Research groups that study two-handed handling need a robot that works at a normal bench, with tools made for people. They want a humanoid upper body on a fixed stand, with two seven-axis arms and a five-finger hand on each. The seven axes let an elbow move aside while the hand stays where it is. The robot lifts bottles, pours, turns objects over and passes them between its hands, indoors and dry, for a working day at a time.

The buyer is a young company that must have its first robots in laboratories this year and will then build 50 a year. Its maker is a small precision machine shop. No special tool may take longer than six weeks to arrive, and one fitter builds each robot, so faults have to show before an arm is complete.

People stand beside the robot. An arm must not drop when power is cut, and no cable may hang where the hands work. The buyer's cabinet holds the supply and the emergency stop. It gives each arm one 48 V line and one CAN line on an M17 plug.

| Need | Target or limit |
|---|---|
| Load in each palm, any pose, held without time limit | 3 kg |
| Reach, shoulder to middle of grasp | at least 600 mm |
| Shoulder height above floor | 1,000 to 1,200 mm |
| Speed of every arm joint under load | at least 100°/s |
| Twist of upper arm and forearm | at least 150° each way |
| Elbow bend; wrist bend in both directions | at least 110°; 50° each way |
| Play at the palm, arm stretched | at most 2 mm |
| Power lost | arms hold pose and load |
| Mass of robot | at most 30 kg |
| Supply for each arm | 48 V, fused at 12 A |
| Floor fixing | four M12 anchors on a 250 mm square; foot within 350 mm square |

## Design

**What 3 kg at arm's length asks**

I set 589 mm from shoulder centre to hand flange, and the grasp 85 mm beyond it: 674 mm. The worst case is a horizontal arm. Link masses are estimates.

- Shoulder: 3 × 9.81 × 0.674 = 19.8 N m for the load, plus 4.2 kg of arm at about 0.34 m = 14 N m. Total 34 N m.
- Elbow: 3 × 9.81 × 0.355 = 10.4 N m, plus 2.1 kg at 0.2 m = 4.1 N m. Total 14.5 N m. The upper-arm twist sees the same when the elbow is bent square.
- Wrist: 3 × 9.81 × 0.18 = 5.3 N m, plus 1 kg at 0.12 m = 1.2 N m. Total 6.5 N m.

Both arms forward pull with 68 N m on the stand. The loaded robot's weight resists tipping over the edge of a 300 mm foot with only 33 × 9.81 × 0.15 = 49 N m, so the anchors are essential.

**Choosing the drive**

| Drive for a shoulder joint | Result at 34 N m | Verdict |
|---|---|---|
| Direct-drive motor, air gap 80 mm across | at 20 kPa shear: 34 / (2π × 0.04² × 20,000) = 170 mm long, several kilograms | too heavy |
| Two-stage planetary, 10 arcmin play | 2.0 mm at the palm from the shoulder, 1.0 mm more from the elbow | breaks the 2 mm limit |
| Strain wave gear, ratio 101 | very little play, short, open centre | chosen |

**Three joint sizes for fourteen joints**

One size would be simplest to stock. But the bought parts of a large joint weigh about 0.5 kg more than those of a small one. Three large joints from forearm to hand would add 0.5 × 9.81 × (0.39 + 0.49 + 0.55) = 7 N m at the shoulder, which then exceeds its rating. Three sizes keep the far end light.

| Joints | Needed, N m | Rated / peak, N m | Gear's average-load limit, N m | Motor power used / available, W | Brake at joint, N m |
|---|---|---|---|---|---|
| J1, J2 shoulder | 34 | 35 / 55 | 49 | 122 / 200 | 45 |
| J3 arm twist, J4 elbow | 14.5 | 14 / 30 | 14 | 61 / 120 | 22 |
| J5 forearm twist, J6, J7 wrist | 6.5 | 7 / 11 | 8.9 | 37 / 60 | 9 |

Power is rated torque × speed / 0.6, at 120, 150 and 180°/s. The gear can be driven backward, so each motor shaft has a spring-applied brake. Brake torque × 101 exceeds the load and stays under the joint's peak.

In their worst poses J3 and J4 need 0.5 N m more than their rating, which their motors and gears can't bear without end. So each drive must close its brake once its joint has stood still for ten seconds, and its motor must take the load again before the brake opens; that control isn't in the model yet. The brake then holds 22 N m against 14.5, and the motor stays cool. The gear's average-load limit counts while it turns; at rest 14.5 N m is under half its peak.

**Inside a joint**

From front to back come output flange, gear with crossed roller bearing, frameless motor, brake, two encoders and drive board. The rear motor bearing lies inside the brake, which saves its 4 or 5 mm of length. The joints are 75, 62 and 48 mm across and 68, 58 and 46 mm long.

Twelve screws hold each link to its output. At the shoulder's peak each carries 55 / 0.0285 / 12 = 161 N by friction. An M2.5 screw tightened to 2 kN holds 300 N at a friction of 0.15.

**Arm layout**

The three shoulder axes meet in one point. With the arm forward, the J2 bearing is tilted by the full 34 N m, so a second cheek runs on a thin ball bearing behind the joint. Over the 59 mm between the bearings that makes 580 N. The elbow sees less and has one cheek, in stronger 7075, which leaves its back open for cables. The elbow bracket is bevelled and the screws on the cage's tongues are countersunk, so that the forearm can fold to 125°.

At the wrist, a bevel differential would put both axes in one point, but it brings back gear play and fills the centre. Two plain joints 57 mm apart cost 3 × 9.81 × 0.057 = 1.7 N m at J6, whose total of 6.5 N m stays within its rated 7 only if the estimated masses hold.

**Cables**

A loop outside a twisting joint would have to pay out π × 84 × 340/360 = 249 mm, and would snag. The wires therefore pass through the twisting joints, in bores of 8 and 6 mm. Free stretches of 185, 205 and 100 mm take the twist at J1, J3 and J5. At the bending joints short loops run behind the joint. Plugs go on after threading, since they don't pass the bores. One chain for each arm carries 48 V and CAN from its M17 inlet at the back of the column from joint to joint.

**Hands**

Tendons from the forearm would have to cross two wrist axes. Instead, five linear actuators and one thumb gearmotor sit in each hand. Sharing 3 kg, a finger carries 7.4 N. At its outer joint, 43 mm out, that asks 7.4 × 43 / 7.6 = 42 N of a 100 N actuator. Weight farther out, on the tip member, asks more, for the link couples that joint to the knuckle; the force in the worst grasp must be worked out. The actuators lock themselves. Each pushes against a metal knuckle, so its thrust stays out of the printed palm. The thumb's gearmotor could be driven backward, so it has a spring-applied brake at its motor's end, which holds 0.6 N m against the motor's rated 0.5 N m. The motor's peak is 0.8 N m, so the control must keep a grip to the rated torque, or a power cut could loosen it. A worm gear would hold too, but its motor would lie across the finger actuators. The brake adds 6 mm, and the ball of the thumb that covers it clears the bent thumb by about 3 mm and the bent fingers by more.

**Stand**

The column is 90 mm across. As a plain tube with a 3 mm wall it lets the hands sink 0.8 mm under 68 N m; a 60 mm tube would give 2.7 mm.

**Materials and processes at 50 robots, 700 joints a year**

| Pieces | Material | Process and what it asks |
|---|---|---|
| Column | 6063-T6 | extruded, sawn, tapped; constant section |
| Base plate | S235 | laser cut, drilled, painted |
| Column cap, cuffs | 6061-T6 | turned, drilled |
| Neck plate, yokes, brackets, cheeks, hand flanges | 6061-T6; elbow bracket 7075-T6 | milled; rounded inner corners |
| Barrel halves, cages, joint sleeves, idler caps | 6061-T6 | turned from tube, then milled |
| Housings, bearing plates, covers, output flanges | 6061-T6 | turned; seats and spigots on one axis |
| Motor shafts, cable tubes, encoder bushes, spacers | stainless 303 | turned; shaft journals ground |
| Wrist bush | acetal | turned |
| Palms, shells, finger members, tie posts | PA12 | sintered, pin holes reamed; no mould |
| Knuckles | 7075-T6 | milled from bar |
| Finger links | stainless 304 | laser cut, reamed |
| Thumb driver | C45 | sawn from hexagon bar, broached |
| Pads | NBR | laser cut |
| Boards | FR4 | own layouts, on six layers for the drives and four for the hands |

Gear sets, motors, brakes, bearings, encoder rings, finger actuators, thumb gearmotors, connectors and screws are bought.

**Building and service**

The fitter builds each joint on the bench, zeroes its encoders and runs it before it goes into an arm. The stand comes next, with its cables drawn through the open column. Then the arm grows from J1 outward. The twisting joints' outgoing cables are plugged in before those joints go into the arm, where their sockets are hidden; the bending joints can be reached from behind and are plugged in last. Dowels set the sleeves; those in the side pads are driven through to free one, at the elbow after its drive has been drawn out. The links have no dowel on their outputs, so calibration takes out their angle. The outer ring of J2's second bearing is bonded, which makes that joint slow to strip. A socket on every joint lets a hand-held supply lift its brake.

**Check against the brief**

| Target | Verdict |
|---|---|
| 3 kg, any pose, no time limit | met for the joints by calculation, once the control that closes the brakes is written: they hold a standing joint with 45, 22 and 9 N m against 34, 14.5 and 6.5. In motion J3 and J4 need 14.5 N m in their worst poses against 14 rated, which is within peak but only for short moves; J1 and J2 have only 1 N m to spare, J5 to J7 only 0.5, all on estimated masses. Not shown for the hand: its grip in every pose, and the creep of its PA12 members under a lasting load, have to be calculated and tried |
| Reach 600 mm | met: 674 mm |
| Shoulder height | met: 1,100 mm |
| 100°/s | met on motor power, 120°/s at the slowest; heating to be tested |
| Twist 150° | met: 170°; cable life to be tested |
| Elbow 110°, wrist 50° | met: 125° and 60° |
| Play 2 mm | to be tested |
| Holds without power | pose met by calculation: 45, 22 and 9 N m against 34, 14.5 and 6.5; grip on the load to be tested: the finger actuators lock themselves, and the brake of the thumb's swing holds 0.6 N m against the motor's rated 0.5, to which the control must keep the grip |
| 30 kg | to be weighed: about 27 kg, estimated; hard stops and wrist guards will add to it |
| 12 A for each arm | to be tested: 11 A at rated torque and full speed on all axes, if the assumed efficiency of 0.6 holds; short peaks could reach 18 A if all axes gave peak torque at full speed, so the control must slow the joints before an arm draws 12 A |
| Floor fixing | met: 300 mm foot, 250 mm anchor square |
| No cable where the hands work | met along the arm by bores and rear loops; missed at each wrist, where a short arch stands out: a flexible guard must cover it, whose shape has to be worked out and tested over the whole bend |
| Tools within six weeks | to be tested: the column's extrusion die sets the date, which its maker must confirm before the section is released |
| One fitter, early fault finding | met: joints run singly |

Weak spots that stay open: 3 kg at full reach is a limit, and as daily duty it would shorten gear life. Gear life and the average torque of J3 and J4 must be worked out from the buyer's working day before release, and larger gears chosen if they fall short. A fingertip pinch holds about 1 kg, so the full load needs a wrap grasp; the buyer must say whether that serves.

One more bars release: the arm joints have no stops of their own, only software limits. A runaway drive could trap a hand or tear the 48 V cable, so each must get a hard stop just past its range, strong enough for full speed; within the range only the emergency stop halts it as drawn, so a circuit apart from the drive's controller must cut the power of motor and brake when a joint outruns its command. Where the stops sit, what blow they must take and how that circuit tells a runaway have to be worked out. Nor is normal work beside people shown to be safe: J1 alone moves an outstretched hand at 2.09 × 0.674 = 1.4 m/s, so a risk assessment must set the speed and force allowed near them.

The model that follows has no hard stops, no such circuit and no wrist guards yet. All must be drawn, and brakes, current, mass and the torques at all joints recalculated from weighed parts, before release; a power cut with 3 kg in each hand must be tried before the first delivery.

design.py (build123d, millimetres) builds the pieces and their assembly, and ends with product, the parts list, where each made piece names the folder of its shop programs. Part 1 of 3:

FILE: design.py
"""Two seven-axis arms with five-finger hands on a column, driven by fourteen strain wave joint modules."""

import math
from collections import defaultdict
from functools import cache
from types import SimpleNamespace as Sizes

from build123d import *


# ---------------------------------------------------------------- axes

SHOULDER_HEIGHT = 1100
J1_FACE = 154  # from the middle of the column
J1_TO_J2, J2_TO_J3, J3_TO_J4, J4_TO_J5, J5_TO_J6, J6_TO_J7, J7_TO_HAND = 55, 125, 194, 104, 71, 57, 38
J2_OUT, J4_OUT, WRIST_OUT = 36, 33, 27  # output faces of the bending joints, from the limb's centre line

AXES = ["shoulder pitch", "shoulder roll", "arm twist", "elbow", "forearm twist", "wrist flexion", "wrist deviation"]
TWISTING = (0, 2, 4)
RANGES = [(-170, 170), (-15, 150), (-170, 170), (0, 125), (-170, 170), (-60, 60), (-60, 60)]  # from the hanging arm
POSE = {"left": [28, 12, 62, 82, -16, -4, 0], "right": [20, 20, 54, 58, 20, 1, -4]}
THUMB_POSE = {"left": (76, 3), "right": (33, 11)}  # swing, bend
SIDES = {"left": 1, "right": -1}

# ---------------------------------------------------------------- materials, fits and fasteners

ALUMINIUM, STRONG_ALUMINIUM = "aluminium 6061-T6", "aluminium 7075-T6"
SLIP = 0.03  # off the diameter of a spigot
BOND = 0.04  # on the diameter of a bonded seat
PRESS = 0.01  # interference of a bearing's seat or journal; thin rings bear no more, so each also lies on a shoulder
FLOAT = 0.02  # play of a floating bearing's seat: the ring finds its place along it, and is bonded there
DOWEL_FIT = 0.02  # a dowel's hole is so much under size in one piece, and over in the other
RIDGE = 0.08  # on the diameter of a grooved pin
RELIEF = 0.2  # on the diameter of a bore that only guides
LEAD, FORK_LEAD = 0.3, 0.8  # lead-in chamfers
CLEARANCE = {1.6: 1.8, 2: 2.3, 2.5: 2.8, 3: 3.4, 4: 4.5, 5: 5.5, 8: 9}
CAP_HEAD = {1.6: 3, 2: 3.8, 2.5: 4.5, 3: 5.5, 4: 7, 5: 8.5, 8: 13}
HEX_KEY = {1.6: 1.5, 2: 1.5, 2.5: 2, 3: 2.5, 4: 3, 5: 4, 8: 6}
PITCH = {1.6: 0.35, 2: 0.4, 2.5: 0.45, 3: 0.5, 4: 0.7, 5: 0.8, 8: 1.25}
SUNK_HEAD = 2.24  # ISO 10642, in diameters

# ---------------------------------------------------------------- joint modules
# A module's z points out of its output face, which is z = 0.

BOLT_ANGLES = range(0, 360, 30)
CORNER_ANGLES = range(45, 360, 90)
GEAR_ANGLES = range(0, 360, 90)
MOUNT_ANGLES = [a for a in BOLT_ANGLES if a % 90]
RADIAL_ANGLES = [a + b for a in GEAR_ANGLES for b in (15, 75)]
BRAKE_ANGLES = (60, 180, 300)
BRIM, BRIM_SPIGOT, CUP_WALL, GEAR_GAP = 1.5, 0.8, 0.5, 0.7
CAM_HUB, SEAL_WIDTH, LIP, FLAT_DEPTH = 4, 3, 0.8, 0.5
FLOAT_ROOM = 0.6  # before the front motor bearing, for the tolerances of shaft, housing and plate
FIX_GRIP, FIX_DEPTH, TUBE_HEAD = 4.6, 7, 1
ROLLER_GROOVE = 1.8
RADIAL_HOLE, RADIAL_DEPTH = 2.2, 2.5
FLANGE_NOTCH, FLANGE_SINK = 4.6, 1.8  # the flange's four screw heads lie 0.2 under the output face
HEAD_HOLE, HEAD_HOLE_PCD, HEAD_HOLE_ANGLES = 1.2, 15, range(0, 360, 60)

# The rear parts are measured from the front face of the bearing plate's web.
PLATE_SPIGOT, WEB, OUTER_WEB, PLATE_RIM, BOARD_AT = 1, 1.4, 2.8, 3.3, 4.8
REAR_BEARING_AT = 0.6  # it lies inside the brake
RIM_RELIEF, SPOT_FACE = 0.7, 6.2
SHAFT_END, BUSH_FLANGE, RING_END = 1.4, 0.8, 3.5
BRAKE_END_PLATE, BRAKE_LINING, BRAKE_PLAY, BRAKE_TAP = 0.8, 1, 0.1, 3.5
BRAKE_HOLD = 0.25  # share of its watts that keeps a brake lifted
# The motor's ring has two tracks of fine poles, whose field dies out within 3 mm, and its chip reads only differences of field.
# So it neither disturbs nor feels the two-pole ring of the output, which lies inside it.
MOTOR_RING, MOTOR_CHIP_R = (20, 33.5, 1), 13.48  # bore, outside, thickness; the iC-MU150 lies midway between the tracks
OUTPUT_RING_WIDTH, OUTPUT_RING_THICK, SPACER_WALL = 2.5, 1.6, 0.6
COVER_LOBE, COVER_SINK, TUBE_SINK = 3.2, 1.7, 0.2
COVER_SEAM = 0.2  # stays open, so that the screws clamp a thin board too
POWER_APART, POWER_WINDOW, BUS_PITCH, SETUP_ANGLE, RELEASE_ASIDE = 6.4, (11.2, 13.4), 6.7, 12, 6.8
POWER_SOCKET, TAIL = 10.7, 0.5  # height of an XT30; its tails are cropped to this under the board, 0.8 clear of the motor's ring
PHASE_PITCH, BRAKE_PITCH, BRAKE_LEAD_ANGLE, LEAD_WAY = 3, 1.8, 20, 3.4


def motor_frame(**sizes):
    f = Sizes(**sizes)
    f.screw_pcd, f.skirt, f.board = f.body - 6, f.body - 3, f.body - 3.6
    f.z_floor = -(BOARD_AT + f.board_t + f.cover_room)
    f.z_rear = f.z_floor - f.cover_wall
    f.z_steady = f.z_rear + TUBE_SINK
    f.tube, f.boss = f.steady[0] + 1, f.steady[1] + 2.6
    f.shaft_bore, f.board_bore = f.tube + 0.6, f.steady[0] + 2 * SPACER_WALL + 0.6
    f.output_ring = f.steady[0] + 2 * OUTPUT_RING_WIDTH
    f.output_chip_r = f.output_ring / 2 + 0.8
    f.bus_r, f.setup_r = f.boss / 2 + 3.2, f.body / 2 - 6.5
    f.release_at = RELEASE_ASIDE, -f.bus_r - BUS_PITCH
    return f


def module(**sizes):
    m = Sizes(**sizes)
    m.z_cam = -m.flange - GEAR_GAP
    m.z_nose = m.z_cam - SEAL_WIDTH - LIP
    m.z_spline = -m.flange - m.spline
    m.z_ring = m.z_spline - 0.5
    m.z_brim = m.z_ring - m.ring_width
    m.z_house = m.z_brim - BRIM
    m.z_wall = m.z_house - m.frame.wall
    m.z_coil = m.z_wall - 0.5
    m.z_stack = m.z_coil - m.frame.winding
    m.z_coil_end = m.z_stack - m.stack - m.frame.winding
    m.z_plate = m.z_coil_end - 0.5 - m.frame.brake
    m.z_rear = m.z_plate + m.frame.z_rear
    m.z_set_screw = m.z_spline - CAM_HUB / 2
    m.race, m.spigot = m.disc - 4, m.oring - 2
    m.head, m.opening = m.disc + 6, m.bolt_pcd - CAP_HEAD[m.bolt] - 2  # of the link on the output
    return m


# Bearings as bore, outside, width: 6802 and 6700
FRAME_62 = motor_frame(name="62", body=62, wall=2, stator=50, rotor=30, winding=2.5, waist=17.5, bearing=(15, 24, 5), steady=(10, 15, 4), bore=8,
                       brake=10, brake_od=49, brake_pcd=43, brake_disc=39, brake_watts=11, lead_r=22.5, pad_r=22.5,
                       board_t=1.6, power_r=15.4, cover_room=4.3, cover_wall=1.5, cover_screw=14)
FRAME_48 = motor_frame(name="48", body=48, wall=1.5, stator=37, rotor=22, winding=2, waist=13.8, bearing=(12, 18, 4), steady=(8, 12, 3.5), bore=6,
                       brake=7, brake_od=36.4, brake_pcd=32, brake_disc=27, brake_watts=6, lead_r=16.5, pad_r=18.6,
                       board_t=1.2, power_r=13, cover_room=2.7, cover_wall=1.2, cover_screw=12)

# rated is the torque that motor and gear bear without end: no more than the gear's limit for the average load (gear_limit).
# Through the gear each brake holds more than rated, and slips before peak.
LARGE = module(name="Large", gear=17, frame=FRAME_62, ring=75, ring_width=11, disc=62, flange=3, spline=7, teeth=43, stack=15, oring=62, tube_head=19,
               bolt=2.5, bolt_pcd=57, bolt_seat=4, bolt_length=12, fix=2.5, fix_pcd=69, gear_screw=14, mount_screw=20,
               rated=35, peak=55, speed=120, watts=200, gear_limit=49, brake_torque=0.45)
MEDIUM = module(name="Medium", gear=14, frame=FRAME_62, ring=62, ring_width=9, disc=52, flange=3, spline=6, teeth=36, stack=8, oring=51, tube_head=13,
                bolt=2.5, bolt_pcd=47, bolt_seat=4, bolt_length=12, fix=2, fix_pcd=57, gear_screw=12, mount_screw=20,
                rated=14, peak=30, speed=150, watts=120, gear_limit=14, brake_torque=0.22)
SMALL = module(name="Small", gear=11, frame=FRAME_48, ring=48, ring_width=6.5, disc=40, flange=2.5, spline=5, teeth=28, stack=7, oring=38, tube_head=11,
               bolt=2, bolt_pcd=36, bolt_seat=3, bolt_length=10, fix=1.6, fix_pcd=44, gear_screw=10, mount_screw=16,
               rated=7, peak=11, speed=180, watts=60, gear_limit=8.9, brake_torque=0.09)
RATIO = 101  # 200 teeth on the fixed flexspline, 202 on the circular spline
PAYLOAD, GRASP = 3, (85, 0, -35)  # kg, held under the palm

# ---------------------------------------------------------------- sleeves
# Pads lie on +Y and -Y, ribs on +X and -X. Pad holes are (x, z).

SLEEVE_FRONT, SLEEVE_CHAMFER, RIB_WIDTH, PAD_BLEND, PAD_CORNER, NOTCH_DEPTH, END_TAP = 2.5, 0.8, 12, 5.2, 1, 5, 9
END_DOWEL = 2  # a pad's two dowels are as thick as its screws


def grid(xs, ys):
    return [(x, y) for x in xs for y in ys]


SHOULDER_SLEEVE = Sizes(name="Shoulder sleeve", module=LARGE, body=80, band=84, band_end=16, length=54, pad=41.5, pad_span=(-19, 19), ribs=True,
                        pad_screw=4, pad_holes=grid((-10, 10), (-26, -36, -46)), end_screw=3, end_holes=grid((-15.5, 15.5), (-38, 38)),
                        pad_dowels=grid((0,), (-33, -48)), end_dowels=[], notch=14, notches=(38, 142, 218, 322), cap_flange=3, cap_spigot=2)
ARM_SLEEVE = Sizes(name="Upper arm sleeve", module=MEDIUM, body=68, band=73, band_end=12, length=60, pad=36, pad_span=(-19, 19), ribs=True,
                   pad_screw=3, pad_holes=grid((-10, 10), (-32, -41, -50)), end_screw=4, end_holes=grid((-15, 15), (-31.5, 31.5)),
                   pad_dowels=[], end_dowels=grid((0,), (-33.6, 33.6)), notch=12, notches=(34, 146, 214, 326))
ELBOW_SLEEVE = Sizes(name="Elbow sleeve", module=MEDIUM, body=66, band=70, band_end=14, length=60, pad=34.5, pad_span=(-14, 14), ribs=True,
                     pad_screw=3, pad_holes=grid((-9, 9), (-23, -33, -43)), end_screw=None, end_holes=[],
                     pad_dowels=grid((0,), (-23, -43)), end_dowels=[], notch=12, notches=(38, 142, 218, 322))
FOREARM_SLEEVE = Sizes(name="Forearm sleeve", module=SMALL, body=58, band=62, band_end=10, length=48, pad=30, pad_span=(-14, 14), ribs=True,
                       pad_screw=None, pad_holes=[], end_screw=3, end_holes=grid((-10, 10), (-25.5, 25.5)),
                       pad_dowels=[], end_dowels=grid((0,), (-27, 27)), notch=20, notches=(0, 180))
WRIST_SLEEVE = Sizes(name="Wrist sleeve", module=SMALL, body=51, band=53, band_end=11, length=51, pad=WRIST_OUT, pad_span=(-23, -3), ribs=False,
                     pad_screw=3, pad_holes=grid((-19, -10), (-17, -27, -37)), end_screw=2.5, end_holes=grid((-18.5,), (-22.5, 22.5)),
                     pad_dowels=grid((-14.5,), (-22, -32)), end_dowels=[], notch=10, notches=(45, 180, 315), cap_flange=2, cap_spigot=1.5)
SLEEVES = [SHOULDER_SLEEVE, SHOULDER_SLEEVE, ARM_SLEEVE, ELBOW_SLEEVE, FOREARM_SLEEVE, WRIST_SLEEVE, WRIST_SLEEVE]

# ---------------------------------------------------------------- links
# Outlines are (x, y) or (x, y, corner radius); turned profiles are (r, z) or (r, z, chamfer).

PILOT_DEPTH, TONGUE, PAD_PLAY = 1.5, 4, 0.02
WINDOW_ANGLES = range(-90, 270, 72)
NECK_THICK = 30

BARREL = Sizes(module=None, sleeve=SHOULDER_SLEEVE, od=90, bore=82, floor=6, flare=(66, 84), big=98, tip=119, slot=(77.5, 6.2),
               side=[(51, 61), (32, 73, 10), (19, 88, 14), (19, 119, 4)], eye=[(-24, 63, 5), (24, 63, 5), (0, 86, 7)], rows=[],
               from_pad=lambda points: [(x, J1_FACE - NECK_THICK / 2 + z) for x, z in points])
ARM_CAGE = Sizes(module=MEDIUM, sleeve=ELBOW_SLEEVE, od=60, bore=53, floor=4, flare=(155, 174), big=81, tip=208, slot=(158, 21),
                 side=[(42, 156), (15, 178, 14), (15, 208, 5)], eye=[(-9, 165, 5), (9, 165, 5), (9, 179, 5), (-9, 179, 5)],
                 rows=[27, 79, 131], window=(27, 42, 10.5), from_pad=lambda points: [(J4_OUT + z, J3_TO_J4 + x) for x, z in points])
FOREARM_CAGE = Sizes(module=SMALL, sleeve=WRIST_SLEEVE, od=50, bore=44, floor=3, flare=(26, 39), big=68, tip=67, slot=(43, 4.2),
                     side=[(36, 22), (15, 40, 10), (15, 67, 4)], eye=[(-8, 32, 5), (8, 32, 5), (8, 46, 5), (-8, 46, 5)],
                     rows=[14], window=(20, 18, 5), from_pad=lambda points: [(WRIST_OUT + z, J5_TO_J6 + x) for x, z in points])
BARREL_SPIGOT, BARREL_PCD, BARREL_HOLE, BARREL_ANGLES = (56, 3), 70, 48, range(0, 360, 60)

BRACKET_BASE, BRACKET_ROOT, BRACKET_DISC, BRACKET_CORNER = 6.5, 20, 68, 6.2
BRACKET_TIP, BRACKET_FLARE = (16, J1_TO_J2 + 15), (32, 33)  # half width and height; the tongues flare from this y up to this z
BRACKET_WINDOW = (22, 22, 6, 26)  # width, length, corner, place

SHOULDER_YOKE = Sizes(module=LARGE, sleeve=ARM_SLEEVE, out=J2_OUT, end=J2_TO_J3 - ARM_SLEEVE.length, cheek=8, half=25, window=(43, 17, 29),
                      base=6, wide=35, waist=18, tail=(25, -2 * J2_OUT), passage=(50, 50, 24), bevel=2, material=ALUMINIUM)
ELBOW_BRACKET = Sizes(module=MEDIUM, sleeve=FOREARM_SLEEVE, out=J4_OUT, end=J4_TO_J5 - FOREARM_SLEEVE.length, cheek=7, half=21, window=(38, 15, 22),
                      base=5.5, wide=26, waist=17, tail=(16, -72), passage=(36.8, 42, 12), bevel=4.9, material=STRONG_ALUMINIUM)  # its one cheek takes the whole twist
YOKE_EDGE = 5
PORT, ARM_CABLE, HAND_CABLE, CHEEK_PORT = 8, 3.9, 2.7, (51.5, 18)  # grommets
TIE_HOLE, ELBOW_TIE, FOREARM_TIE = 3, (0, -68.5), 29
POST_FOOT, POST_REACH, POST_HEIGHT, POST_SLOPE, POST_BAR = 12, 12, 8, 1 / 3, 2.4  # the tie post
# Its place and heading on the rear covers of J2 to J7; J1's stands on the barrel's floor, by radius and angle
POST_PLACES = {"left": [(-2, 15, -5), (0, 14.2, -90), (-2, 15, -65), (0, 13.6, -90), (-3, 13.4, -25), (-3, 13.4, -20)],
               "right": [(-5, 13.4, 35), (0, 14.2, -90), (2, 14.2, 55), (0, 13.6, -90), (-3, 13.4, -15), (-3, 13.4, 0)]}
BARREL_POST = (32, 60)
REAR_CHEEK, REAR_CHEEK_SCREWS, IDLER_BEARING = 7, (-21, -7, 7, 21), (50, 62, 6)  # bearing 6710
IDLER_SEAT = IDLER_BEARING[1] + FLOAT, IDLER_BEARING[2] + 0.3  # diameter and depth
WRIST_BUSH, BUSH_PLAY, BUSH_PRESS = (44, 47, 0.7), 0.25, 0.09  # bore, outside, collar; the play is before pressing
WRIST_CHEEK_HALF, WRIST_CHEEK_END, WRIST_WINDOW = 15, J6_TO_J7 - 4, (28.5, 8, 18)
HAND_BRACKET, HAND_BRACKET_HALF, HAND_SCREWS, HAND_FLANGE = 5, 20, (-15, -5, 5, 15), 7

# ---------------------------------------------------------------- stand

BASE_SIZE, BASE_THICK, BASE_CORNER, ANCHOR_PITCH, ANCHOR_HOLE = 300, 12, 20, 250, 13.5
COLUMN, COLUMN_TOP, CAP_THICK = 90, 909, 9
COLUMN_WALL, COLUMN_PCD, COLUMN_PORT, COLUMN_FLAT, COLUMN_TAP = 3, 68, 15, 42, 24
INLET_THREAD, INLET_PITCH, INLET_HEIGHT = 16, 1.5, {"left": 70, "right": 120}
NECK_HEAD, NECK_DEPTH, NECK_CHAMFER, NECK_POCKET = 106, 80, 4, (36, 34, 6, 25, 3)  # pocket: width, height, corner, place, depth
NECK_HEIGHT = SHOULDER_HEIGHT - COLUMN_TOP - CAP_THICK
TRUNK, TRUNK_APART, TRUNK_GROMMET, TRUNK_SQUEEZE = 4.2, 7, 11, 0.8
TRUNK_GROMMET_AT = SHOULDER_HEIGHT - BARREL_SPIGOT[0] / 2 - 7.6
NECK_PASSAGE, NECK_SCREWS, NECK_DOWEL, NECK_DOWELS = 16, grid((0,), (-30, -16, 16, 30)), 4, [(-9, -23), (9, 23)]

# ---------------------------------------------------------------- hand
# x runs from the flange to the finger tips, z out of the back of the hand; the left thumb lies on -Y.

HAND_CLOCK = {"left": 22.5, "right": 67.5}  # the cuff has eight holes, and the right hand sits one hole further round
CUFF, CUFF_BORE, CUFF_LENGTH, CUFF_FLOOR, CUFF_PCD = 44, 32, 28, 6, 38
CUFF_ANGLES = [HAND_CLOCK["left"] + a for a in range(0, 360, 45)]
CUFF_PORT_AT, CUFF_DIMPLE = 11, 11
CUFF_PORT_ANGLES, CUFF_DOWEL, CUFF_DOWEL_ANGLE = (135, 225), 3, 180
HEEL_PCD, HEEL_SPIGOT, HEEL_BORE, HEEL_END = 23, 14, 9, 36
# x, thumb side, little finger side, palm, back, facet width, facet height
PALM_ROWS = [(CUFF_LENGTH, -22, 22, -22, 22, 12.5, 12.5), (42, -31, 31, -20, 20.5, 15, 11), (60, -38, 38, -17, 19, 15, 9.5),
             (86, -40, 41, -15, 18, 12, 8), (117, -41, 41, -13, 16, 11, 7)]
PALM_EDGE, SHELL_WALL, PALM_SPLIT, PALM_FLOOR = 3.5, 2, 2, -4.5
SHELL_SCREWS, SHELL_POST = [(44, 18), (88, 0), (109, 0)], 7.5
SHELL_BUTTON = (45, 15)  # place, diameter
KNUCKLE_X, KNUCKLE_Z, KNUCKLE_WALL = 128, 6, 114.5
FINGERS = {"index": (-31, -4, "Finger tip"), "middle": (-10.3, -1.5, "Middle finger tip"), "ring": (10.3, 1.5, "Finger tip"), "little": (31, 4, "Little finger tip")}
FINGER = Sizes(name="Finger", length=43, width=18.5, tip_width=17, pin=16, bend=80, force=100, peak=150, holds=300, speed=12)
THUMB = Sizes(name="Thumb", length=28, width=21, tip_width=20, pin=18, bend=49, force=200, peak=300, holds=400, speed=6)  # geared lower, for it opposes four fingers
TIP_LENGTH = {"Finger tip": 57, "Middle finger tip": 60, "Little finger tip": 47, "Thumb tip": 44}
ROOT_RADIUS, JOINT_RADIUS, LUG, LUG_PLAY, SLIT = 9, 7.5, 6, 0.3, 2.2
DOME = (10.2, 7)  # its radius in the middle and at the sides
CRANK, LINK_CRANK, DRIVE_PIN, PIN, PIN_PLAY, EYE = 10, 5, 3, 2, 0.02, 3.4  # every running hole is reamed
LINK_X, LINK_Z = LINK_CRANK * math.sin(math.radians(FINGER.bend / 2)), LINK_CRANK * math.cos(math.radians(FINGER.bend / 2))
LINK_THICK, LINK_WIDTH, LINK_EYE = 1.5, 3, 4.6
PAD_THICK, PAD_SINK, TIP_PAD, PALM_PAD, PALM_PAD_AT = 1.5, 0.5, (24, 8, 3.5), (38, 20, 6), (93, 15)  # length, width, corner
# An actuator hangs between two pins, so that its rod bears no side load. Its case is measured from the tail pin.
TAIL_PIN = (-48, -7)
ACTUATOR_BACK, ACTUATOR_FRONT, ACTUATOR_WIDTH, ACTUATOR_TOP, ACTUATOR_LEAD, ROD, ROD_GUIDE, NUT = 4, 36.5, 11, 7.5, (4.3, 5.5), 3.6, 6, 5
KNUCKLE_UNDER, KNUCKLE_SEAT, KNUCKLE_TOP, KNUCKLE_STEP, KNUCKLE_SCREWS = 0.8, 4.6, 6.6, -12.5, grid((-19, -40), (0,))
THUMB_SEAT = KNUCKLE_TOP  # the thumb's knuckle bears twice a finger's thrust, so its bar keeps the nose's height
BULKHEADS, BULKHEAD_ROOF = [(84, 92), (105, KNUCKLE_WALL)], 1.8
THUMB_AXIS, THUMB_ROOT, THUMB_ANGLE, THUMB_BASE, THUMB_SWING = (-20, -18), 46, 42, 54, 90
THUMB_HUB, THUMB_HUB_SPAN = 16, (36.5, 77)
THUMB_PIVOT, THUMB_DRIVER = 3, (8, 7)
GEARMOTOR, GEARMOTOR_SHAFT = (12, 36), (4, 9)  # the last 6 of its length are the brake
HAND_BOARD, HAND_BOARD_AT, HAND_BOARD_HOLES = (26, 46, 1.6), (62, 1, -1), [(-9, -19), (-9, 19)]
HAND_SOCKET_X, HAND_SOCKETS = 9.6, [7.2 * (k - 2.5) for k in range(6)]


# ================================================================ sketch and feature helpers

ABOVE, BELOW = (Align.CENTER, Align.CENTER, Align.MIN), (Align.CENTER, Align.CENTER, Align.MAX)


def polar(radius, angle):
    return radius * math.cos(math.radians(angle)), radius * math.sin(math.radians(angle))


def on_circle(diameter, angles):
    return [polar(diameter / 2, a) for a in angles]


def down(z, points):
    """Places of holes or screws that enter at z and go toward -Z."""
    return [Pos(x, y, z) for x, y in points]


def up(z, points):
    return [Pos(x, y, z) * Rot(180, 0, 0) for x, y in points]


def inward(y, points):
    """Places on the face at y, given as (x, z), that go toward the middle."""
    return [Pos(x, y, z) * Rot(-math.copysign(90, y), 0, 0) for x, z in points]


def along_x(x, points, way=1):
    """Places on the face at x, given as (y, z), that go toward +X or -X."""
    return [Pos(x, y, z) * Rot(0, -90 * way, 0) for y, z in points]


def holes(places, diameter, depth):
    with Locations(*places):
        Cylinder(diameter / 2, depth, align=BELOW, mode=Mode.SUBTRACT)


def countersunk(places, screw, depth):
    holes(places, CLEARANCE[screw], depth)
    rim, neck = SUNK_HEAD * screw / 2, CLEARANCE[screw] / 2
    with Locations(*places):
        Cone(neck, rim, rim - neck, align=BELOW, mode=Mode.SUBTRACT)


def chamfered(profile):
    """The corners of a profile, with its chamfers drawn out."""
    points = []
    for before, corner, after in zip(profile[-1:] + profile, profile, profile[1:] + profile[:1]):
        if len(corner) == 2:
            points.append(corner)
            continue
        r, z, size = corner
        for other in (before, after):
            step = size / math.dist(other[:2], (r, z))
            points.append((r + (other[0] - r) * step, z + (other[1] - z) * step))
    return points


def outline(points, plane=Plane.XY):
    with BuildSketch(plane) as sketch:
        Polygon(*[p[:2] for p in points], align=None)
        for x, y, radius in (p for p in points if len(p) == 3):
            fillet(sketch.vertices().sort_by_distance((x, y, 0))[0], radius)
    return sketch.sketch


def both_sides(half):
    """An outline from its half on +X."""
    return half + [(-p[0], *p[1:]) for p in reversed(half)]


def turned(profile, mode=Mode.ADD):
    revolve(outline(chamfered(profile), Plane.XZ), Axis.Z, mode=mode)


def ring_profile(bore, outside, z0, z1):
    return [(bore / 2, z0), (outside / 2, z0), (outside / 2, z1), (bore / 2, z1)]


def revolved(profile):
    with BuildPart() as part:
        turned(profile)
    return part.part


# ================================================================ standard parts

def screw(standard, d, length):
    """Origin on the face that bears on the work, shank toward -Z."""
    r = d / 2
    head = {"ISO4762": lambda: [(r, 0), (CAP_HEAD[d] / 2, 0), (CAP_HEAD[d] / 2, d), (0, d)],
            "ISO7380": lambda: [(r, 0), (0.95 * d, 0), (0.95 * d, 0.12 * d), (0.74 * d, 0.37 * d), (0.42 * d, 0.55 * d), (0, 0.55 * d)],
            "ISO10642": lambda: [(r, r - SUNK_HEAD * r), (SUNK_HEAD * r, 0), (0, 0)],
            "ISO7045": lambda: [(r, 0), (d, 0), (d, 0.36 * d), (0.6 * d, 0.8 * d), (0, 0.8 * d)],
            "TAPPING": lambda: [(r, 0), (0.95 * d, 0), (0.95 * d, 0.36 * d), (0.6 * d, 0.75 * d), (0, 0.75 * d)],
            "ISO4026": lambda: [(r, 0), (0, 0)]}[standard]()
    with BuildPart() as part:
        turned([(0, -length), (r, -length), *head])
        with BuildSketch(Plane.XY.offset(head[-1][1])):
            if standard in ("ISO7045", "TAPPING"):
                Rectangle(d, 0.25 * d)
                Rectangle(0.25 * d, d)
            else:
                RegularPolygon({"ISO4762": HEX_KEY[d], "ISO4026": 0.45 * d}.get(standard, 0.63 * d) / 2, 6, major_radius=False)
        extrude(amount=-0.42 * d, mode=Mode.SUBTRACT)
    return part.part


def dowel(d, length):
    return revolved([(0, 0), (d / 2, 0, d / 10), (d / 2, length, d / 10), (0, length)])


def grooved_pin(d, length, start, end):
    """The three ridges that its grooves raise from start to end are drawn as a swelling"""
    r, ridge = d / 2, (d + RIDGE) / 2
    return revolved([(0, 0), (r, 0, d / 10), (r, start), (ridge, start), (ridge, end), (r, end), (r, length, d / 10), (0, length)])


def o_ring(bore):
    """A cord of 1, drawn with flats"""
    return revolved([(*corner, 0.3) for corner in ring_profile(bore, bore + 2, -0.5, 0.5)])


def race_radius(bearing):
    return bearing[0] / 2 + 0.16 * (bearing[1] - bearing[0])


def inner_ring(bearing):
    return revolved(ring_profile(bearing[0], 2 * race_radius(bearing), 0, bearing[2]))


def outer_ring(bearing):
    """With balls and seals, which stand back from the faces."""
    bore, outside, width = bearing
    seal, race = outside / 2 - 0.16 * (outside - bore), race_radius(bearing) + 0.04
    return revolved([(race, 0.3), (seal, 0.3), (seal, 0), (outside / 2, 0), (outside / 2, width), (seal, width), (seal, width - 0.3), (race, width - 0.3)])


# ================================================================ bought parts of a joint module

def flexspline(m):
    cup = m.teeth / 2
    groove = m.oring / 2 + 0.5
    with BuildPart() as part:
        turned([(cup - CUP_WALL, m.z_cam), (cup, m.z_cam), (cup, m.z_brim), (m.ring / 2, m.z_brim), (m.ring / 2, m.z_house),
                (groove + 0.7, m.z_house), (groove + 0.7, m.z_house + 0.8), (groove - 0.7, m.z_house + 0.8), (groove - 0.7, m.z_house),
                (m.spigot / 2, m.z_house), (m.spigot / 2, m.z_brim - 0.4), (cup - CUP_WALL, m.z_brim - 0.4)])
        holes(down(m.z_brim, on_circle(m.fix_pcd, BOLT_ANGLES)), CLEARANCE[m.fix], BRIM)
    return part.part


def flange_screws(m):
    return on_circle(m.bolt_pcd, CORNER_ANGLES)


def circular_spline(m):
    with BuildPart() as part:
        turned(ring_profile(m.teeth + 0.2, m.disc, m.z_spline, -m.flange))
        holes(down(-m.flange, on_circle(m.bolt_pcd, BOLT_ANGLES)), m.bolt, m.spline)
        holes(down(-m.flange, flange_screws(m)), 2, m.spline)
    return part.part


def roller_race(m, play):
    """The rollers are drawn as a rib of the inner ring"""
    r, z = m.race / 2 + play, (m.z_ring + m.z_brim) / 2
    return [(r, z + ROLLER_GROOVE), (r + ROLLER_GROOVE, z), (r, z - ROLLER_GROOVE)]


def roller_inner_ring(m):
    bore = m.teeth / 2 + 1.5
    return revolved([(bore, m.z_spline), (m.race / 2, m.z_spline), *roller_race(m, 0), (m.race / 2, m.z_brim + 0.5), (bore, m.z_brim + 0.5)])


def roller_outer_ring(m):
    bore = m.race / 2 + 0.04
    with BuildPart() as part:
        turned([(m.ring / 2, m.z_ring, LEAD), (bore, m.z_ring), *roller_race(m, 0.04), (bore, m.z_brim), (m.ring / 2, m.z_brim)])
        holes(down(m.z_ring, on_circle(m.fix_pcd, BOLT_ANGLES)), CLEARANCE[m.fix], m.ring_width)
        holes(down(m.z_ring, on_circle(m.fix_pcd, GEAR_ANGLES)), CAP_HEAD[m.fix] + 0.2, m.fix + 0.2)
    return part.part


def wave_generator(m):
    """Cam with its flexible bearing; the ellipse is drawn round"""
    f = m.frame
    seat, seal, cam, end = f.bearing[0] / 2 + BOND / 2, f.tube / 2 + 2, m.teeth / 2 - CUP_WALL - 0.1, m.z_spline - CAM_HUB
    with BuildPart() as part:
        turned([(seal, m.z_cam), (cam, m.z_cam, LEAD), (cam, m.z_spline, LEAD), (seat + 3, m.z_spline), (seat + 3, end), (seat, end), (seat, m.z_nose),
                (seal - 1, m.z_nose), (seal - 1, m.z_nose + LIP), (seal, m.z_nose + LIP)])
        holes(along_x(seat + 3, [(0, m.z_set_screw)], -1), 2, 3.5)
    return part.part


def lip_seal(f):
    """Drawn as fitted, without the interference of its rim and lip"""
    r = f.tube / 2
    return revolved([(r + 2, 0), (r + 2, SEAL_WIDTH), (r + 1.3, SEAL_WIDTH), (r + 1.3, 0.8), (r + 0.3, 2.4), (r, 2.2), (r, 1.6), (r + 0.6, 0)])


def stator(m):
    f = m.frame
    bore, coil, iron_end = f.rotor / 2 + 0.5, f.stator / 2 - 1.3, m.z_stack - m.stack
    with BuildPart() as part:
        turned([(bore + 0.5, m.z_coil, 0.6), (coil, m.z_coil, 0.6), (coil, m.z_coil_end, 0.4), (bore + 0.5, m.z_coil_end, 0.6)])
        with BuildSketch(Plane.XY.offset(m.z_coil)):
            with PolarLocations((bore + coil) / 2, 12, 15):
                Rectangle(coil - bore + 1, 0.8)
        extrude(amount=m.z_coil_end - m.z_coil, mode=Mode.SUBTRACT)
        turned(ring_profile(2 * bore, f.stator, iron_end, m.z_stack))
    return part.part


def rotor(m):
    return revolved(ring_profile(m.frame.waist + BOND, m.frame.rotor, m.z_stack - m.stack, m.z_stack))


def lead_way(f, angle, span):
    """Room for a row of leads, from where they leave motor or brake out to their pads on the board."""
    with BuildSketch() as sketch:
        with PolarLocations((f.lead_r + f.pad_r) / 2, 1, angle):
            RectangleRounded(f.pad_r - f.lead_r + LEAD_WAY, span + LEAD_WAY, 1.6)
    return sketch.sketch


def lead_ways(f):
    return [lead_way(f, 90, 2 * PHASE_PITCH), lead_way(f, BRAKE_LEAD_ANGLE, BRAKE_PITCH)]


def brake(f):
    """Magnet body with coil and springs, armature and end plate; z = 0 lies on the bearing plate. Screws and leads lie outside the coil."""
    bore, rim, gap = f.bearing[1] / 2 + 1.55, f.brake_od / 2, f.brake_disc / 2 + 0.5
    end_plate = f.brake - BRAKE_END_PLATE
    armature = end_plate - BRAKE_LINING - 2 * BRAKE_PLAY
    motor_way, own_way = lead_ways(f)
    with BuildPart() as part:
        turned([(bore, 0), (rim, 0), (rim, f.brake), (bore, f.brake), (bore, end_plate), (gap, end_plate), (gap, armature), (bore, armature)])
        holes(up(0, brake_screws(f)), 2, BRAKE_TAP)
        extrude(motor_way, f.brake, mode=Mode.SUBTRACT)
        extrude(own_way, f.brake / 2, mode=Mode.SUBTRACT)
    return part.part


def brake_disc(f):
    """The disc floats on its hub, which is bonded on the shaft's flat against the rotor; the two are drawn as one"""
    hub, rim, front, back = f.waist / 2 + 2.5, f.brake_disc / 2, f.brake + 0.5 + f.winding, REAR_BEARING_AT + f.bearing[2] + 0.3
    face = f.brake - BRAKE_END_PLATE - BRAKE_PLAY
    with BuildPart() as part:
        turned([(0, front), (hub, front), (hub, face), (rim, face), (rim, face - BRAKE_LINING), (hub, face - BRAKE_LINING), (hub, back), (0, back)])
        with BuildSketch():
            Circle((f.waist + BOND) / 2)
            with Locations(((f.waist + BOND) / 2 - FLAT_DEPTH, 0)):
                Rectangle(2, f.waist, align=(Align.MIN, Align.CENTER), mode=Mode.SUBTRACT)
        extrude(amount=front, mode=Mode.SUBTRACT)
    return part.part


def motor_encoder_ring(f):
    return revolved(ring_profile(MOTOR_RING[0] + BOND, MOTOR_RING[1], -RING_END, MOTOR_RING[2] - RING_END))


def output_encoder_ring(f):
    return revolved(ring_profile(f.steady[0] + BOND, f.output_ring, -RING_END, OUTPUT_RING_THICK - RING_END))


# ================================================================ made parts of a joint module

def housing_profile(m):
    f = m.frame
    seat, z_seat, z_end, bore = (f.bearing[1] + FLOAT) / 2, m.z_wall + f.bearing[2] + FLOAT_ROOM, m.z_plate - PLATE_SPIGOT, (f.stator + BOND) / 2
    spigot = (m.spigot - SLIP) / 2
    step = [(m.ring / 2, m.z_house - FIX_DEPTH, 0.5), (f.body / 2, m.z_house - FIX_DEPTH)] if m.ring > f.body else []
    return [(seat - 0.8, z_seat + LIP), (seat + 1.5, z_seat + LIP, LEAD), (seat + 1.5, m.z_house + BRIM_SPIGOT), (spigot, m.z_house + BRIM_SPIGOT, LEAD),
            (spigot, m.z_house), (m.ring / 2, m.z_house, LEAD), *step, (f.body / 2, z_end, LEAD), (bore, z_end, LEAD), (bore, m.z_stack),
            (f.stator / 2 - 1, m.z_stack), (f.stator / 2 - 1, m.z_wall), (seat, m.z_wall, LEAD), (seat, z_seat), (seat - 0.8, z_seat)]


def radial_holes(m):
    return [Rot(0, 0, a) * along_x(m.ring / 2, [(0, m.z_house - FIX_DEPTH / 2)], -1)[0] for a in RADIAL_ANGLES]


def housing(m):
    with BuildPart() as part:
        turned(housing_profile(m))
        holes(down(m.z_house, on_circle(m.fix_pcd, BOLT_ANGLES)), m.fix, FIX_DEPTH)
        holes(up(m.z_plate - PLATE_SPIGOT, on_circle(m.frame.screw_pcd, CORNER_ANGLES)), 2, FIX_DEPTH)
        holes(radial_holes(m), RADIAL_HOLE, RADIAL_DEPTH)
        if m is SMALL:  # its leads pass the encoder ring in two grooves
            for groove in lead_ways(m.frame):
                extrude(Pos(0, 0, m.z_plate - PLATE_SPIGOT) * groove, m.frame.brake, mode=Mode.SUBTRACT)
    return part.part


def shaft_profile(m):
    f = m.frame
    bore, journal, waist = f.shaft_bore / 2, (f.bearing[0] + PRESS) / 2, f.waist / 2
    z_shoulder, z_end = m.z_plate + REAR_BEARING_AT + f.bearing[2], m.z_plate - SHAFT_END
    return [(bore, m.z_nose), (journal, m.z_nose, LEAD), (journal, m.z_wall), (waist, m.z_wall), (waist, m.z_wall - 1), (waist + 1, m.z_wall - 1),
            (waist + 1, m.z_stack), (waist, m.z_stack), (waist, z_shoulder, LEAD), (journal, z_shoulder), (journal, z_end, LEAD), (bore, z_end)]


def shaft_flats(m):
    """For the wave generator's set screw and the brake hub: radius, from z, to z."""
    f = m.frame
    return [(f.bearing[0] / 2, m.z_set_screw - 1.75, m.z_set_screw + 1.75), (f.waist / 2, m.z_plate + f.bearing[2], m.z_stack - m.stack + 0.2)]


def motor_shaft(m):
    with BuildPart() as part:
        turned(shaft_profile(m))
        for radius, z0, z1 in shaft_flats(m):
            with Locations((radius, 0, z0)):
                Box(2 * FLAT_DEPTH, 2 * radius, z1 - z0, align=ABOVE, mode=Mode.SUBTRACT)
    return part.part


def flange_profile(m):
    bore, head, pilot = (m.frame.tube + BOND) / 2, m.tube_head / 2 + 0.05, (m.teeth + 0.2 - SLIP) / 2
    return [(head, 0), ((m.disc - SLIP) / 2, 0, LEAD), ((m.disc - SLIP) / 2, -m.flange), (pilot, -m.flange), (pilot, -m.flange - 0.4),
            (bore, -m.flange - 0.4), (bore, -TUBE_HEAD, LEAD), (head, -TUBE_HEAD)]


def flange_notches(m):
    with BuildSketch() as sketch:
        with PolarLocations((m.bolt_pcd + FLANGE_NOTCH) / 2, 4, CORNER_ANGLES[0]):
            SlotCenterToCenter(FLANGE_NOTCH, FLANGE_NOTCH)
    return sketch.sketch


def output_flange(m):
    with BuildPart() as part:
        turned(flange_profile(m))
        holes(down(0, on_circle(m.bolt_pcd, BOLT_ANGLES)), CLEARANCE[m.bolt], m.flange)
        holes(down(0, flange_screws(m)), 2.2, m.flange)
        extrude(flange_notches(m), -FLANGE_SINK, mode=Mode.SUBTRACT)
    return part.part


def tube_profile(m):
    """The output's encoder ring, the spacer and the tube bearing are stacked against its shoulder."""
    f = m.frame
    bore, body, journal, head = f.bore / 2, f.tube / 2, (f.steady[0] + PRESS / 2) / 2, m.tube_head / 2
    shoulder, end = m.z_plate - RING_END + OUTPUT_RING_THICK, m.z_plate + f.z_steady
    return [(bore, 0, LEAD), (head, 0), (head, -TUBE_HEAD), (body, -TUBE_HEAD), (body, shoulder + 1), (body - 0.15, shoulder), (journal, shoulder),
            (journal, end, LEAD), (bore, end, LEAD)]


def head_holes():
    return down(0, on_circle(HEAD_HOLE_PCD, HEAD_HOLE_ANGLES))


def cable_tube(m):
    with BuildPart() as part:
        turned(tube_profile(m))
        if m is LARGE:
            holes(head_holes(), HEAD_HOLE, TUBE_HEAD)
    return part.part


def spacer_profile(f):
    bore, outside, end = (f.steady[0] + BOND) / 2, f.steady[0] / 2 + SPACER_WALL, f.z_steady + f.steady[2]
    return [(bore, -RING_END, 0.1), (outside, -RING_END), (outside, end), (bore, end, 0.1)]


def plate_profile(f):
    seat, nose, spigot, skirt = (f.bearing[1] - PRESS) / 2, REAR_BEARING_AT + f.bearing[2], f.stator / 2, (f.skirt - SLIP) / 2
    return [(seat, nose, LEAD), (seat + 1.5, nose, LEAD), (seat + 1.5, 0), (spigot, 0, LEAD), (spigot, -PLATE_SPIGOT), (f.body / 2, -PLATE_SPIGOT, LEAD),
            (f.body / 2, -PLATE_RIM, LEAD), (skirt, -PLATE_RIM), (skirt, -BOARD_AT, LEAD), (f.body / 2 - 5, -BOARD_AT), (f.body / 2 - 5, -OUTER_WEB),
            (spigot - 1.2, -OUTER_WEB), (spigot - 1.2, -WEB), (seat - 0.8, -WEB), (seat - 0.8, REAR_BEARING_AT), (seat, REAR_BEARING_AT)]


def brake_screws(f):
    return on_circle(f.brake_pcd, BRAKE_ANGLES)


def bearing_plate(f):
    with BuildPart() as part:
        turned(plate_profile(f))
        with BuildSketch(Plane.XY.offset(-BOARD_AT)):
            Circle(f.body / 2)
            with PolarLocations(f.screw_pcd / 2, 4, CORNER_ANGLES[0]):
                Circle(COVER_LOBE, mode=Mode.SUBTRACT)
        extrude(amount=RIM_RELIEF, mode=Mode.SUBTRACT)
        holes(up(-BOARD_AT, on_circle(f.screw_pcd, CORNER_ANGLES)), 2.2, BOARD_AT)
        for slot in lead_ways(f):
            extrude(slot, -BOARD_AT, mode=Mode.SUBTRACT)
        holes(down(-WEB, brake_screws(f)), SPOT_FACE, BOARD_AT)
        countersunk(up(-WEB, brake_screws(f)), 2, WEB)
    return part.part


def bush_profile(f):
    """It carries the motor's encoder ring round the output's. Stainless steel, for aluminium would bend that ring's field by its eddy currents."""
    bore, hub, neck, recess = (f.bearing[0] + BOND) / 2, f.waist / 2, f.bearing[1] / 2 - 1.2, f.output_ring / 2 + 0.5
    pilot, rim, seat = MOTOR_RING[0] / 2, MOTOR_RING[1] / 2, MOTOR_RING[2] - RING_END
    return [(bore, REAR_BEARING_AT, LEAD), (hub, REAR_BEARING_AT), (hub, REAR_BEARING_AT - 0.4), (neck, REAR_BEARING_AT - 0.4), (neck, seat + BUSH_FLANGE),
            (rim, seat + BUSH_FLANGE), (rim, seat), (pilot, seat), (pilot, 0.2 - RING_END, LEAD), (recess, 0.2 - RING_END), (recess, -SHAFT_END), (bore, -SHAFT_END)]


def cover_profile(f):
    """It slides over the tube bearing, which floats in it and is bonded."""
    seat, z_board, z_boss = (f.steady[1] + FLOAT) / 2, -BOARD_AT - f.board_t, f.z_rear + f.steady[2]
    z_rim = -PLATE_RIM - COVER_SEAM
    return [(f.skirt / 2, z_rim, LEAD), (f.body / 2, z_rim, LEAD), (f.body / 2, f.z_rear, 0.4), (seat, f.z_rear),
            (seat, z_boss, LEAD), (f.boss / 2 + 2, z_boss), (f.boss / 2 + 2, z_board), (f.skirt / 2, z_board)]


def rear_cover(f):
    screws = on_circle(f.screw_pcd, CORNER_ANGLES)
    with BuildPart() as part:
        turned(cover_profile(f))
        with BuildSketch(Plane.XY.offset(f.z_floor)) as room:  # four lobes stay, which clamp the board
            Circle(f.skirt / 2 - 0.2)
            with PolarLocations(f.screw_pcd / 2, 4, CORNER_ANGLES[0]):
                Circle(COVER_LOBE, mode=Mode.SUBTRACT)
            fillet([v for v in room.vertices() if math.hypot(v.X, v.Y) > f.skirt / 2 - 0.21 and abs(v.Y) > 1], 1.4)
            Circle(f.boss / 2, mode=Mode.SUBTRACT)
        extrude(amount=f.cover_room, mode=Mode.SUBTRACT)
        with BuildSketch(Plane.XY.offset(f.z_rear)):  # windows for two XT30, two bus sockets with the brake release socket, and the set-up socket
            with Locations((-f.power_r, 0)):
                RectangleRounded(*POWER_WINDOW, 1.6)
            with Locations((0, -f.boss / 2 - 0.4)):
                RectangleRounded(7.5, BUS_PITCH + 7, 1.6, align=(Align.CENTER, Align.MAX))
            with Locations((f.release_at[0] / 2, f.release_at[1])):
                RectangleRounded(f.release_at[0] + 5.4, 5.6, 1.6)
            with Locations(polar(f.setup_r, -SETUP_ANGLE)):
                RectangleRounded(5, 7.6, 1.6)
        extrude(amount=f.cover_wall, mode=Mode.SUBTRACT)
        holes(up(f.z_rear, screws), 2.2, f.cover_room + f.cover_wall)
        holes(up(f.z_rear, screws), 4.3, COVER_SINK)
    return part.part


def board_outline(f):
    with BuildSketch() as sketch:
        Circle(f.board / 2)
        Circle(f.board_bore / 2, mode=Mode.SUBTRACT)
        with PolarLocations(f.screw_pcd / 2 + 2, 4, CORNER_ANGLES[0]):
            SlotCenterToCenter(4, 2.4, mode=Mode.SUBTRACT)
    return sketch.sketch


def drive_board(f):
    with BuildPart() as part:
        extrude(board_outline(f), f.board_t)
    return part.part


# ================================================================ sleeves

def mount_seat(m):
    return m.z_house - FIX_GRIP + m.mount_screw


def sleeve_section(s, z):
    (x0, x1), r = s.pad_span, s.body / 2
    with BuildSketch() as sketch:
        if s.ribs:
            crest = s.band / 2 - 1
            add(outline(both_sides([(crest - 5, -RIB_WIDTH / 2 - 4), (crest, -RIB_WIDTH / 2), (crest, RIB_WIDTH / 2), (crest - 5, RIB_WIDTH / 2 + 4)])))
        run_out = 0 if s.ribs else 14  # a wrist pad lies off centre, and slopes into the round
        add(outline([(x0, -s.pad, PAD_CORNER), (x1, -s.pad, PAD_CORNER), (x1 + run_out, 8 - s.pad), (x1 + run_out, s.pad - 8), (x1, s.pad, PAD_CORNER), (x0, s.pad, PAD_CORNER)]))
        Circle(r)
        fillet([v for v in sketch.vertices() if abs(math.hypot(v.X, v.Y) - r) < 1e-3 and abs(v.Y) > 1], PAD_BLEND)
    return Pos(0, 0, z) * sketch.sketch


def sleeve_bore(s):
    """The module goes in from the rear, and its black ring stops on the lip."""
    m = s.module
    recess, bore, seat = (m.fix_pcd + CAP_HEAD[m.fix]) / 2 + 0.5, (m.ring + RELIEF) / 2, (m.ring + BOND) / 2
    return [(bore, -s.length, LEAD), (bore, m.z_house), (seat, m.z_brim), (seat, m.z_ring), (m.disc / 2 + 0.3, m.z_ring),
            (m.disc / 2 + 0.3, mount_seat(m)), (recess, mount_seat(m)), (recess, -SLEEVE_FRONT)]


def sleeve(s):
    m = s.module
    with BuildPart() as part:
        turned([(0, -SLEEVE_FRONT), (s.band / 2, -SLEEVE_FRONT, SLEEVE_CHAMFER), (s.band / 2, -s.band_end), (0, -s.band_end)])
        extrude(sleeve_section(s, -s.length), s.length - s.band_end)
        turned([(0, -s.length - 1), (s.band, -s.length - 1), (s.band, -s.length), *sleeve_bore(s), (0, -SLEEVE_FRONT)], Mode.SUBTRACT)
        with BuildSketch(Plane.XY.offset(-s.length)):
            with Locations(*[Rot(0, 0, a) * Pos(s.body / 2, 0) for a in s.notches]):
                Rectangle(16, s.notch)
        extrude(amount=NOTCH_DEPTH, mode=Mode.SUBTRACT)
        holes(down(mount_seat(m), on_circle(m.fix_pcd, MOUNT_ANGLES)), CLEARANCE[m.fix], mount_seat(m) - m.z_ring)
        if s.pad_holes:
            holes(inward(s.pad, s.pad_holes) + inward(-s.pad, s.pad_holes), s.pad_screw, 8)
        if s.pad_dowels:
            holes(inward(s.pad, s.pad_dowels) + inward(-s.pad, s.pad_dowels), s.pad_screw + DOWEL_FIT, 12)
        if s.end_holes:
            holes(up(-s.length, s.end_holes), s.end_screw, END_TAP)
        if s.end_dowels:
            holes(up(-s.length, s.end_dowels), END_DOWEL, 2 * END_DOWEL)
    return part.part

def idler_profile(s, outside):
    """The cap behind J2 or J6, whose journal carries the second cheek; the plugs pass through it."""
    spigot, z_flange = (s.module.ring + RELIEF - SLIP) / 2, -s.length - s.cap_flange
    front = [(spigot, -s.length + s.cap_spigot, LEAD), (spigot, -s.length), (outside, -s.length), (outside, z_flange)]
    if s is WRIST_SLEEVE:
        journal, end = (WRIST_BUSH[0] - BUSH_PLAY) / 2, -2 * WRIST_OUT - TONGUE
        return [(journal - 1.5, -s.length + s.cap_spigot), *front, (journal, z_flange), (journal, end, LEAD), (journal - 1.5, end, LEAD)]
    cup, journal, seat = FRAME_62.body / 2 + 0.5, (IDLER_BEARING[0] + PRESS) / 2, -2 * J2_OUT
    return [(cup, -s.length + s.cap_spigot), *front, (cup + 3, z_flange), (cup + 3, seat + 0.6, 1), (journal + 1.5, seat + 0.6), (journal + 1.5, seat), (journal, seat),
            (journal, seat - IDLER_BEARING[2], LEAD), (journal - 2, seat - IDLER_BEARING[2], 0.5), (journal - 2, seat + 3), (cup, seat + 3)]


def idler_cap(s):
    with BuildPart() as part:
        turned(idler_profile(s, s.band))
        extrude(sleeve_section(s, 0), -2 * s.length, mode=Mode.INTERSECT)
        if s is WRIST_SLEEVE:
            countersunk(up(-s.length - s.cap_flange, s.end_holes), s.end_screw, s.cap_flange)
        else:
            holes(up(-s.length - s.cap_flange, s.end_holes), CLEARANCE[s.end_screw], s.cap_flange)
    return part.part


def wrist_bush_profile():
    """Its collar lies between cheek and cap, so it can't creep out."""
    bore, outside, collar = WRIST_BUSH
    seat = (outside + BUSH_PRESS) / 2
    return [(bore / 2, collar), (outside / 2 + 1.5, collar), (outside / 2 + 1.5, 0), (seat, 0), (seat, -TONGUE, LEAD), (bore / 2, -TONGUE)]


def post_height(x):
    return POST_HEIGHT + POST_SLOPE * x


def make_tie_post():
    """An eye on a foot that is bonded down. A harness is tied along its sloping top bar, or along the upright bar at its tip."""
    inner = POST_REACH - POST_BAR
    with BuildPart() as part:
        extrude(outline([(-4, 1), (POST_REACH, 1, 1), (POST_REACH, post_height(POST_REACH), 2), (-2, post_height(-2), 2)], Plane.XZ), 1.5, both=True)
        turned([(0, 0), (POST_FOOT / 2, 0), (POST_FOOT / 2, 1.5), (2, 3), (0, 3)])
        extrude(outline([(1, 1 + POST_BAR), (inner, 1 + POST_BAR), (inner, post_height(inner) - POST_BAR), (1, post_height(1) - POST_BAR)], Plane.XZ),
                2, both=True, mode=Mode.SUBTRACT)
    return part.part


# ================================================================ links

def bolt_circle(m, top):
    """The twelve holes by which a link sits on a module's output."""
    points = on_circle(m.bolt_pcd, BOLT_ANGLES)
    holes(down(top, points), CLEARANCE[m.bolt], top)
    if top > m.bolt_seat:
        holes(down(top, points), CAP_HEAD[m.bolt] + 0.3, top - m.bolt_seat)


def pilot_rim(m):
    turned([(m.disc / 2, 0), (m.head / 2, 0), (m.head / 2, -PILOT_DEPTH), (m.disc / 2, -PILOT_DEPTH, LEAD)])


def fork_profile(k):
    if k.module:
        m = k.module
        foot = [(m.opening / 2, k.floor), (m.opening / 2, 0), (m.disc / 2, 0), (m.disc / 2, -PILOT_DEPTH, LEAD), (k.od / 2, -PILOT_DEPTH, 0.5)]
    else:
        spigot, length = (BARREL_SPIGOT[0] - SLIP) / 2, BARREL_SPIGOT[1]
        foot = [(BARREL_HOLE / 2, k.floor), (BARREL_HOLE / 2, -length, 0.5), (spigot, -length, 0.5), (spigot, 0), (k.od / 2, 0, 0.5)]
    return [*foot, (k.od / 2, k.flare[0]), (k.big / 2, k.flare[1]), (k.big / 2, k.tip), (k.bore / 2, k.tip), (k.bore / 2, k.floor)]


def fork_gap(k, past=1):
    inner = k.sleeve.pad + PAD_PLAY
    return both_sides([(inner, *k.slot), (inner, k.tip - FORK_LEAD), (inner + FORK_LEAD + past, k.tip + past)])


def forearm_tie_holes():
    return along_x(-FOREARM_CAGE.big / 2, grid((-TIE_HOLE, TIE_HOLE), (FOREARM_TIE,)))


def fork(k):
    """A tube that ends in two tongues, which lie on the pads of the next sleeve."""
    outer = k.sleeve.pad + TONGUE
    with BuildPart() as part:
        turned(fork_profile(k))
        extrude(outline(both_sides([(k.side[0][0], -10), *k.side]), Plane.XZ), outer, both=True, mode=Mode.INTERSECT)
        extrude(outline(fork_gap(k), Plane.YZ), k.big, both=True, mode=Mode.SUBTRACT)
        extrude(outline(k.eye, Plane.XZ), k.big, both=True, mode=Mode.SUBTRACT)
        if k.rows:
            with BuildSketch(*[Plane.YZ.rotated((0, 0, a)).offset(k.od / 4) for a in WINDOW_ANGLES]):
                with Locations(*[(0, z) for z in k.rows]):
                    RectangleRounded(*k.window)
            extrude(amount=k.od / 2, mode=Mode.SUBTRACT)
        for y in (outer, -outer):
            if k is ARM_CAGE:  # flush heads, for the forearm passes over them
                countersunk(inward(y, k.from_pad(k.sleeve.pad_holes)), k.sleeve.pad_screw, TONGUE)
            else:
                holes(inward(y, k.from_pad(k.sleeve.pad_holes)), CLEARANCE[k.sleeve.pad_screw], TONGUE)
        holes(inward(outer, k.from_pad(k.sleeve.pad_dowels)), k.sleeve.pad_screw - DOWEL_FIT, TONGUE)
        if k is FOREARM_CAGE:
            holes(forearm_tie_holes(), TIE_HOLE, k.big / 4)
        if k.module:
            bolt_circle(k.module, k.floor)
        else:
            holes(down(k.floor, on_circle(BARREL_PCD, [a + 90 for a in BARREL_ANGLES])), CLEARANCE[5], k.floor)
    return part.part


def bracket_holes(points=SHOULDER_SLEEVE.pad_holes):
    return [(J2_OUT + z, J1_TO_J2 + x) for x, z in points]


def bracket_plan():
    outer = SHOULDER_SLEEVE.pad + TONGUE
    with BuildSketch() as plan:
        Circle(BRACKET_DISC / 2)
        Rectangle(2 * (BRACKET_ROOT + 2), 2 * outer + 2)
        fillet([v for v in plan.vertices() if 1 < abs(v.Y) < outer], 10)
    return plan.sketch


def make_shoulder_bracket():
    inner, outer = SHOULDER_SLEEVE.pad + PAD_PLAY, SHOULDER_SLEEVE.pad + TONGUE
    (half, tip), (foot, knee) = BRACKET_TIP, BRACKET_FLARE
    with BuildPart() as part:
        extrude(bracket_plan(), tip)
        cradle = [(foot + TONGUE, 0), (foot + TONGUE, 3), (outer, knee - 3, 20), (outer, tip), (inner + FORK_LEAD, tip), (inner, tip - FORK_LEAD),
                  (inner, knee, BRACKET_CORNER), (foot, BRACKET_BASE, BRACKET_CORNER)]
        extrude(outline(both_sides(cradle), Plane.YZ), outer, both=True, mode=Mode.INTERSECT)
        extrude(outline(both_sides([(outer, 0), (outer, BRACKET_BASE + 0.5), (BRACKET_ROOT, BRACKET_BASE + 0.5, BRACKET_CORNER), (half, tip - 25, 20), (half, tip, 5)]), Plane.XZ),
                outer, both=True, mode=Mode.INTERSECT)
        with BuildSketch(Plane.XZ):
            with Locations((0, BRACKET_WINDOW[3])):
                RectangleRounded(*BRACKET_WINDOW[:3])
        extrude(amount=outer, both=True, mode=Mode.SUBTRACT)
        pilot_rim(LARGE)
        holes(down(BRACKET_BASE, [(0, 0)]), LARGE.opening, BRACKET_BASE)
        bolt_circle(LARGE, BRACKET_BASE + 2)
        holes(inward(outer, bracket_holes()) + inward(-outer, bracket_holes()), CLEARANCE[4], TONGUE)
        holes(inward(outer, bracket_holes(SHOULDER_SLEEVE.pad_dowels)), SHOULDER_SLEEVE.pad_screw - DOWEL_FIT, TONGUE)
    return part.part


def cheek_outline(head, half, end, window=None, corner=0):
    """A round head on the joint's axis, with an arm along +X."""
    with BuildSketch() as sketch:
        Circle(head / 2)
        Rectangle(end, 2 * half, align=(Align.MIN, Align.CENTER))
        fillet([v for v in sketch.vertices() if 1 < v.X < end - 1], head)
        if corner:
            fillet(sketch.vertices().group_by(Axis.X)[-1], corner)
        if window:
            with Locations((window[0], 0)):
                SlotOverall(window[2], window[1], rotation=90, mode=Mode.SUBTRACT)
    return sketch.sketch


def output_cheek(m, thick, half, end, window=None, corner=0):
    extrude(cheek_outline(m.head, half, end, window, corner), thick)
    pilot_rim(m)
    holes(down(thick, [(0, 0)]), m.opening, thick)
    bolt_circle(m, thick)


def yoke_screws(y):
    return along_x(y.end - y.base, [(u, v - y.out) for u, v in y.sleeve.end_holes])


def yoke(y):
    """A cheek on a bending joint's output, and square to it the base that carries the next sleeve."""
    start = y.end - y.base
    with BuildPart() as part:
        extrude(outline(both_sides([y.tail, (y.wide, -y.out - y.waist, 16), (y.wide, -y.out + y.waist, 16), (y.half, -4, 7), (y.half, 0)]),
                        Plane.YZ.offset(start)), y.base, dir=(1, 0, 0))
        for side in (1, -1):  # the bevels clear the link before at the end of the range
            extrude(outline([(start, side * (y.wide - 1.5 * y.bevel)), (start + 2 * y.bevel, side * (y.wide + 1.5 * y.bevel)), (start, side * (y.wide + 1.5 * y.bevel))]),
                    2 * y.out, dir=(0, 0, -1), mode=Mode.SUBTRACT)
        output_cheek(y.module, y.cheek, y.half, y.end, y.window)
        fillet(part.edges().filter_by(Axis.Y).group_by(Axis.Z)[-1].sort_by(Axis.X)[-1], YOKE_EDGE)
        with BuildSketch(Plane.YZ.offset(start)):
            with Locations((0, -y.out)):
                RectangleRounded(*y.passage)
        extrude(amount=y.base, mode=Mode.SUBTRACT)
        holes(yoke_screws(y), CLEARANCE[y.sleeve.end_screw], y.base)
        holes(along_x(y.end, [(u, v - y.out) for u, v in y.sleeve.end_dowels], -1), END_DOWEL + DOWEL_FIT, y.base)
        if y is SHOULDER_YOKE:
            holes(up(-2 * y.out, rear_cheek_screws()), 3, 8)
        else:
            holes(along_x(start, [(ELBOW_TIE[0] + u, ELBOW_TIE[1]) for u in (-TIE_HOLE, TIE_HOLE)]), TIE_HOLE, y.base)
    return part.part


def rear_cheek_screws():
    return grid((SHOULDER_YOKE.end - SHOULDER_YOKE.base / 2,), REAR_CHEEK_SCREWS)
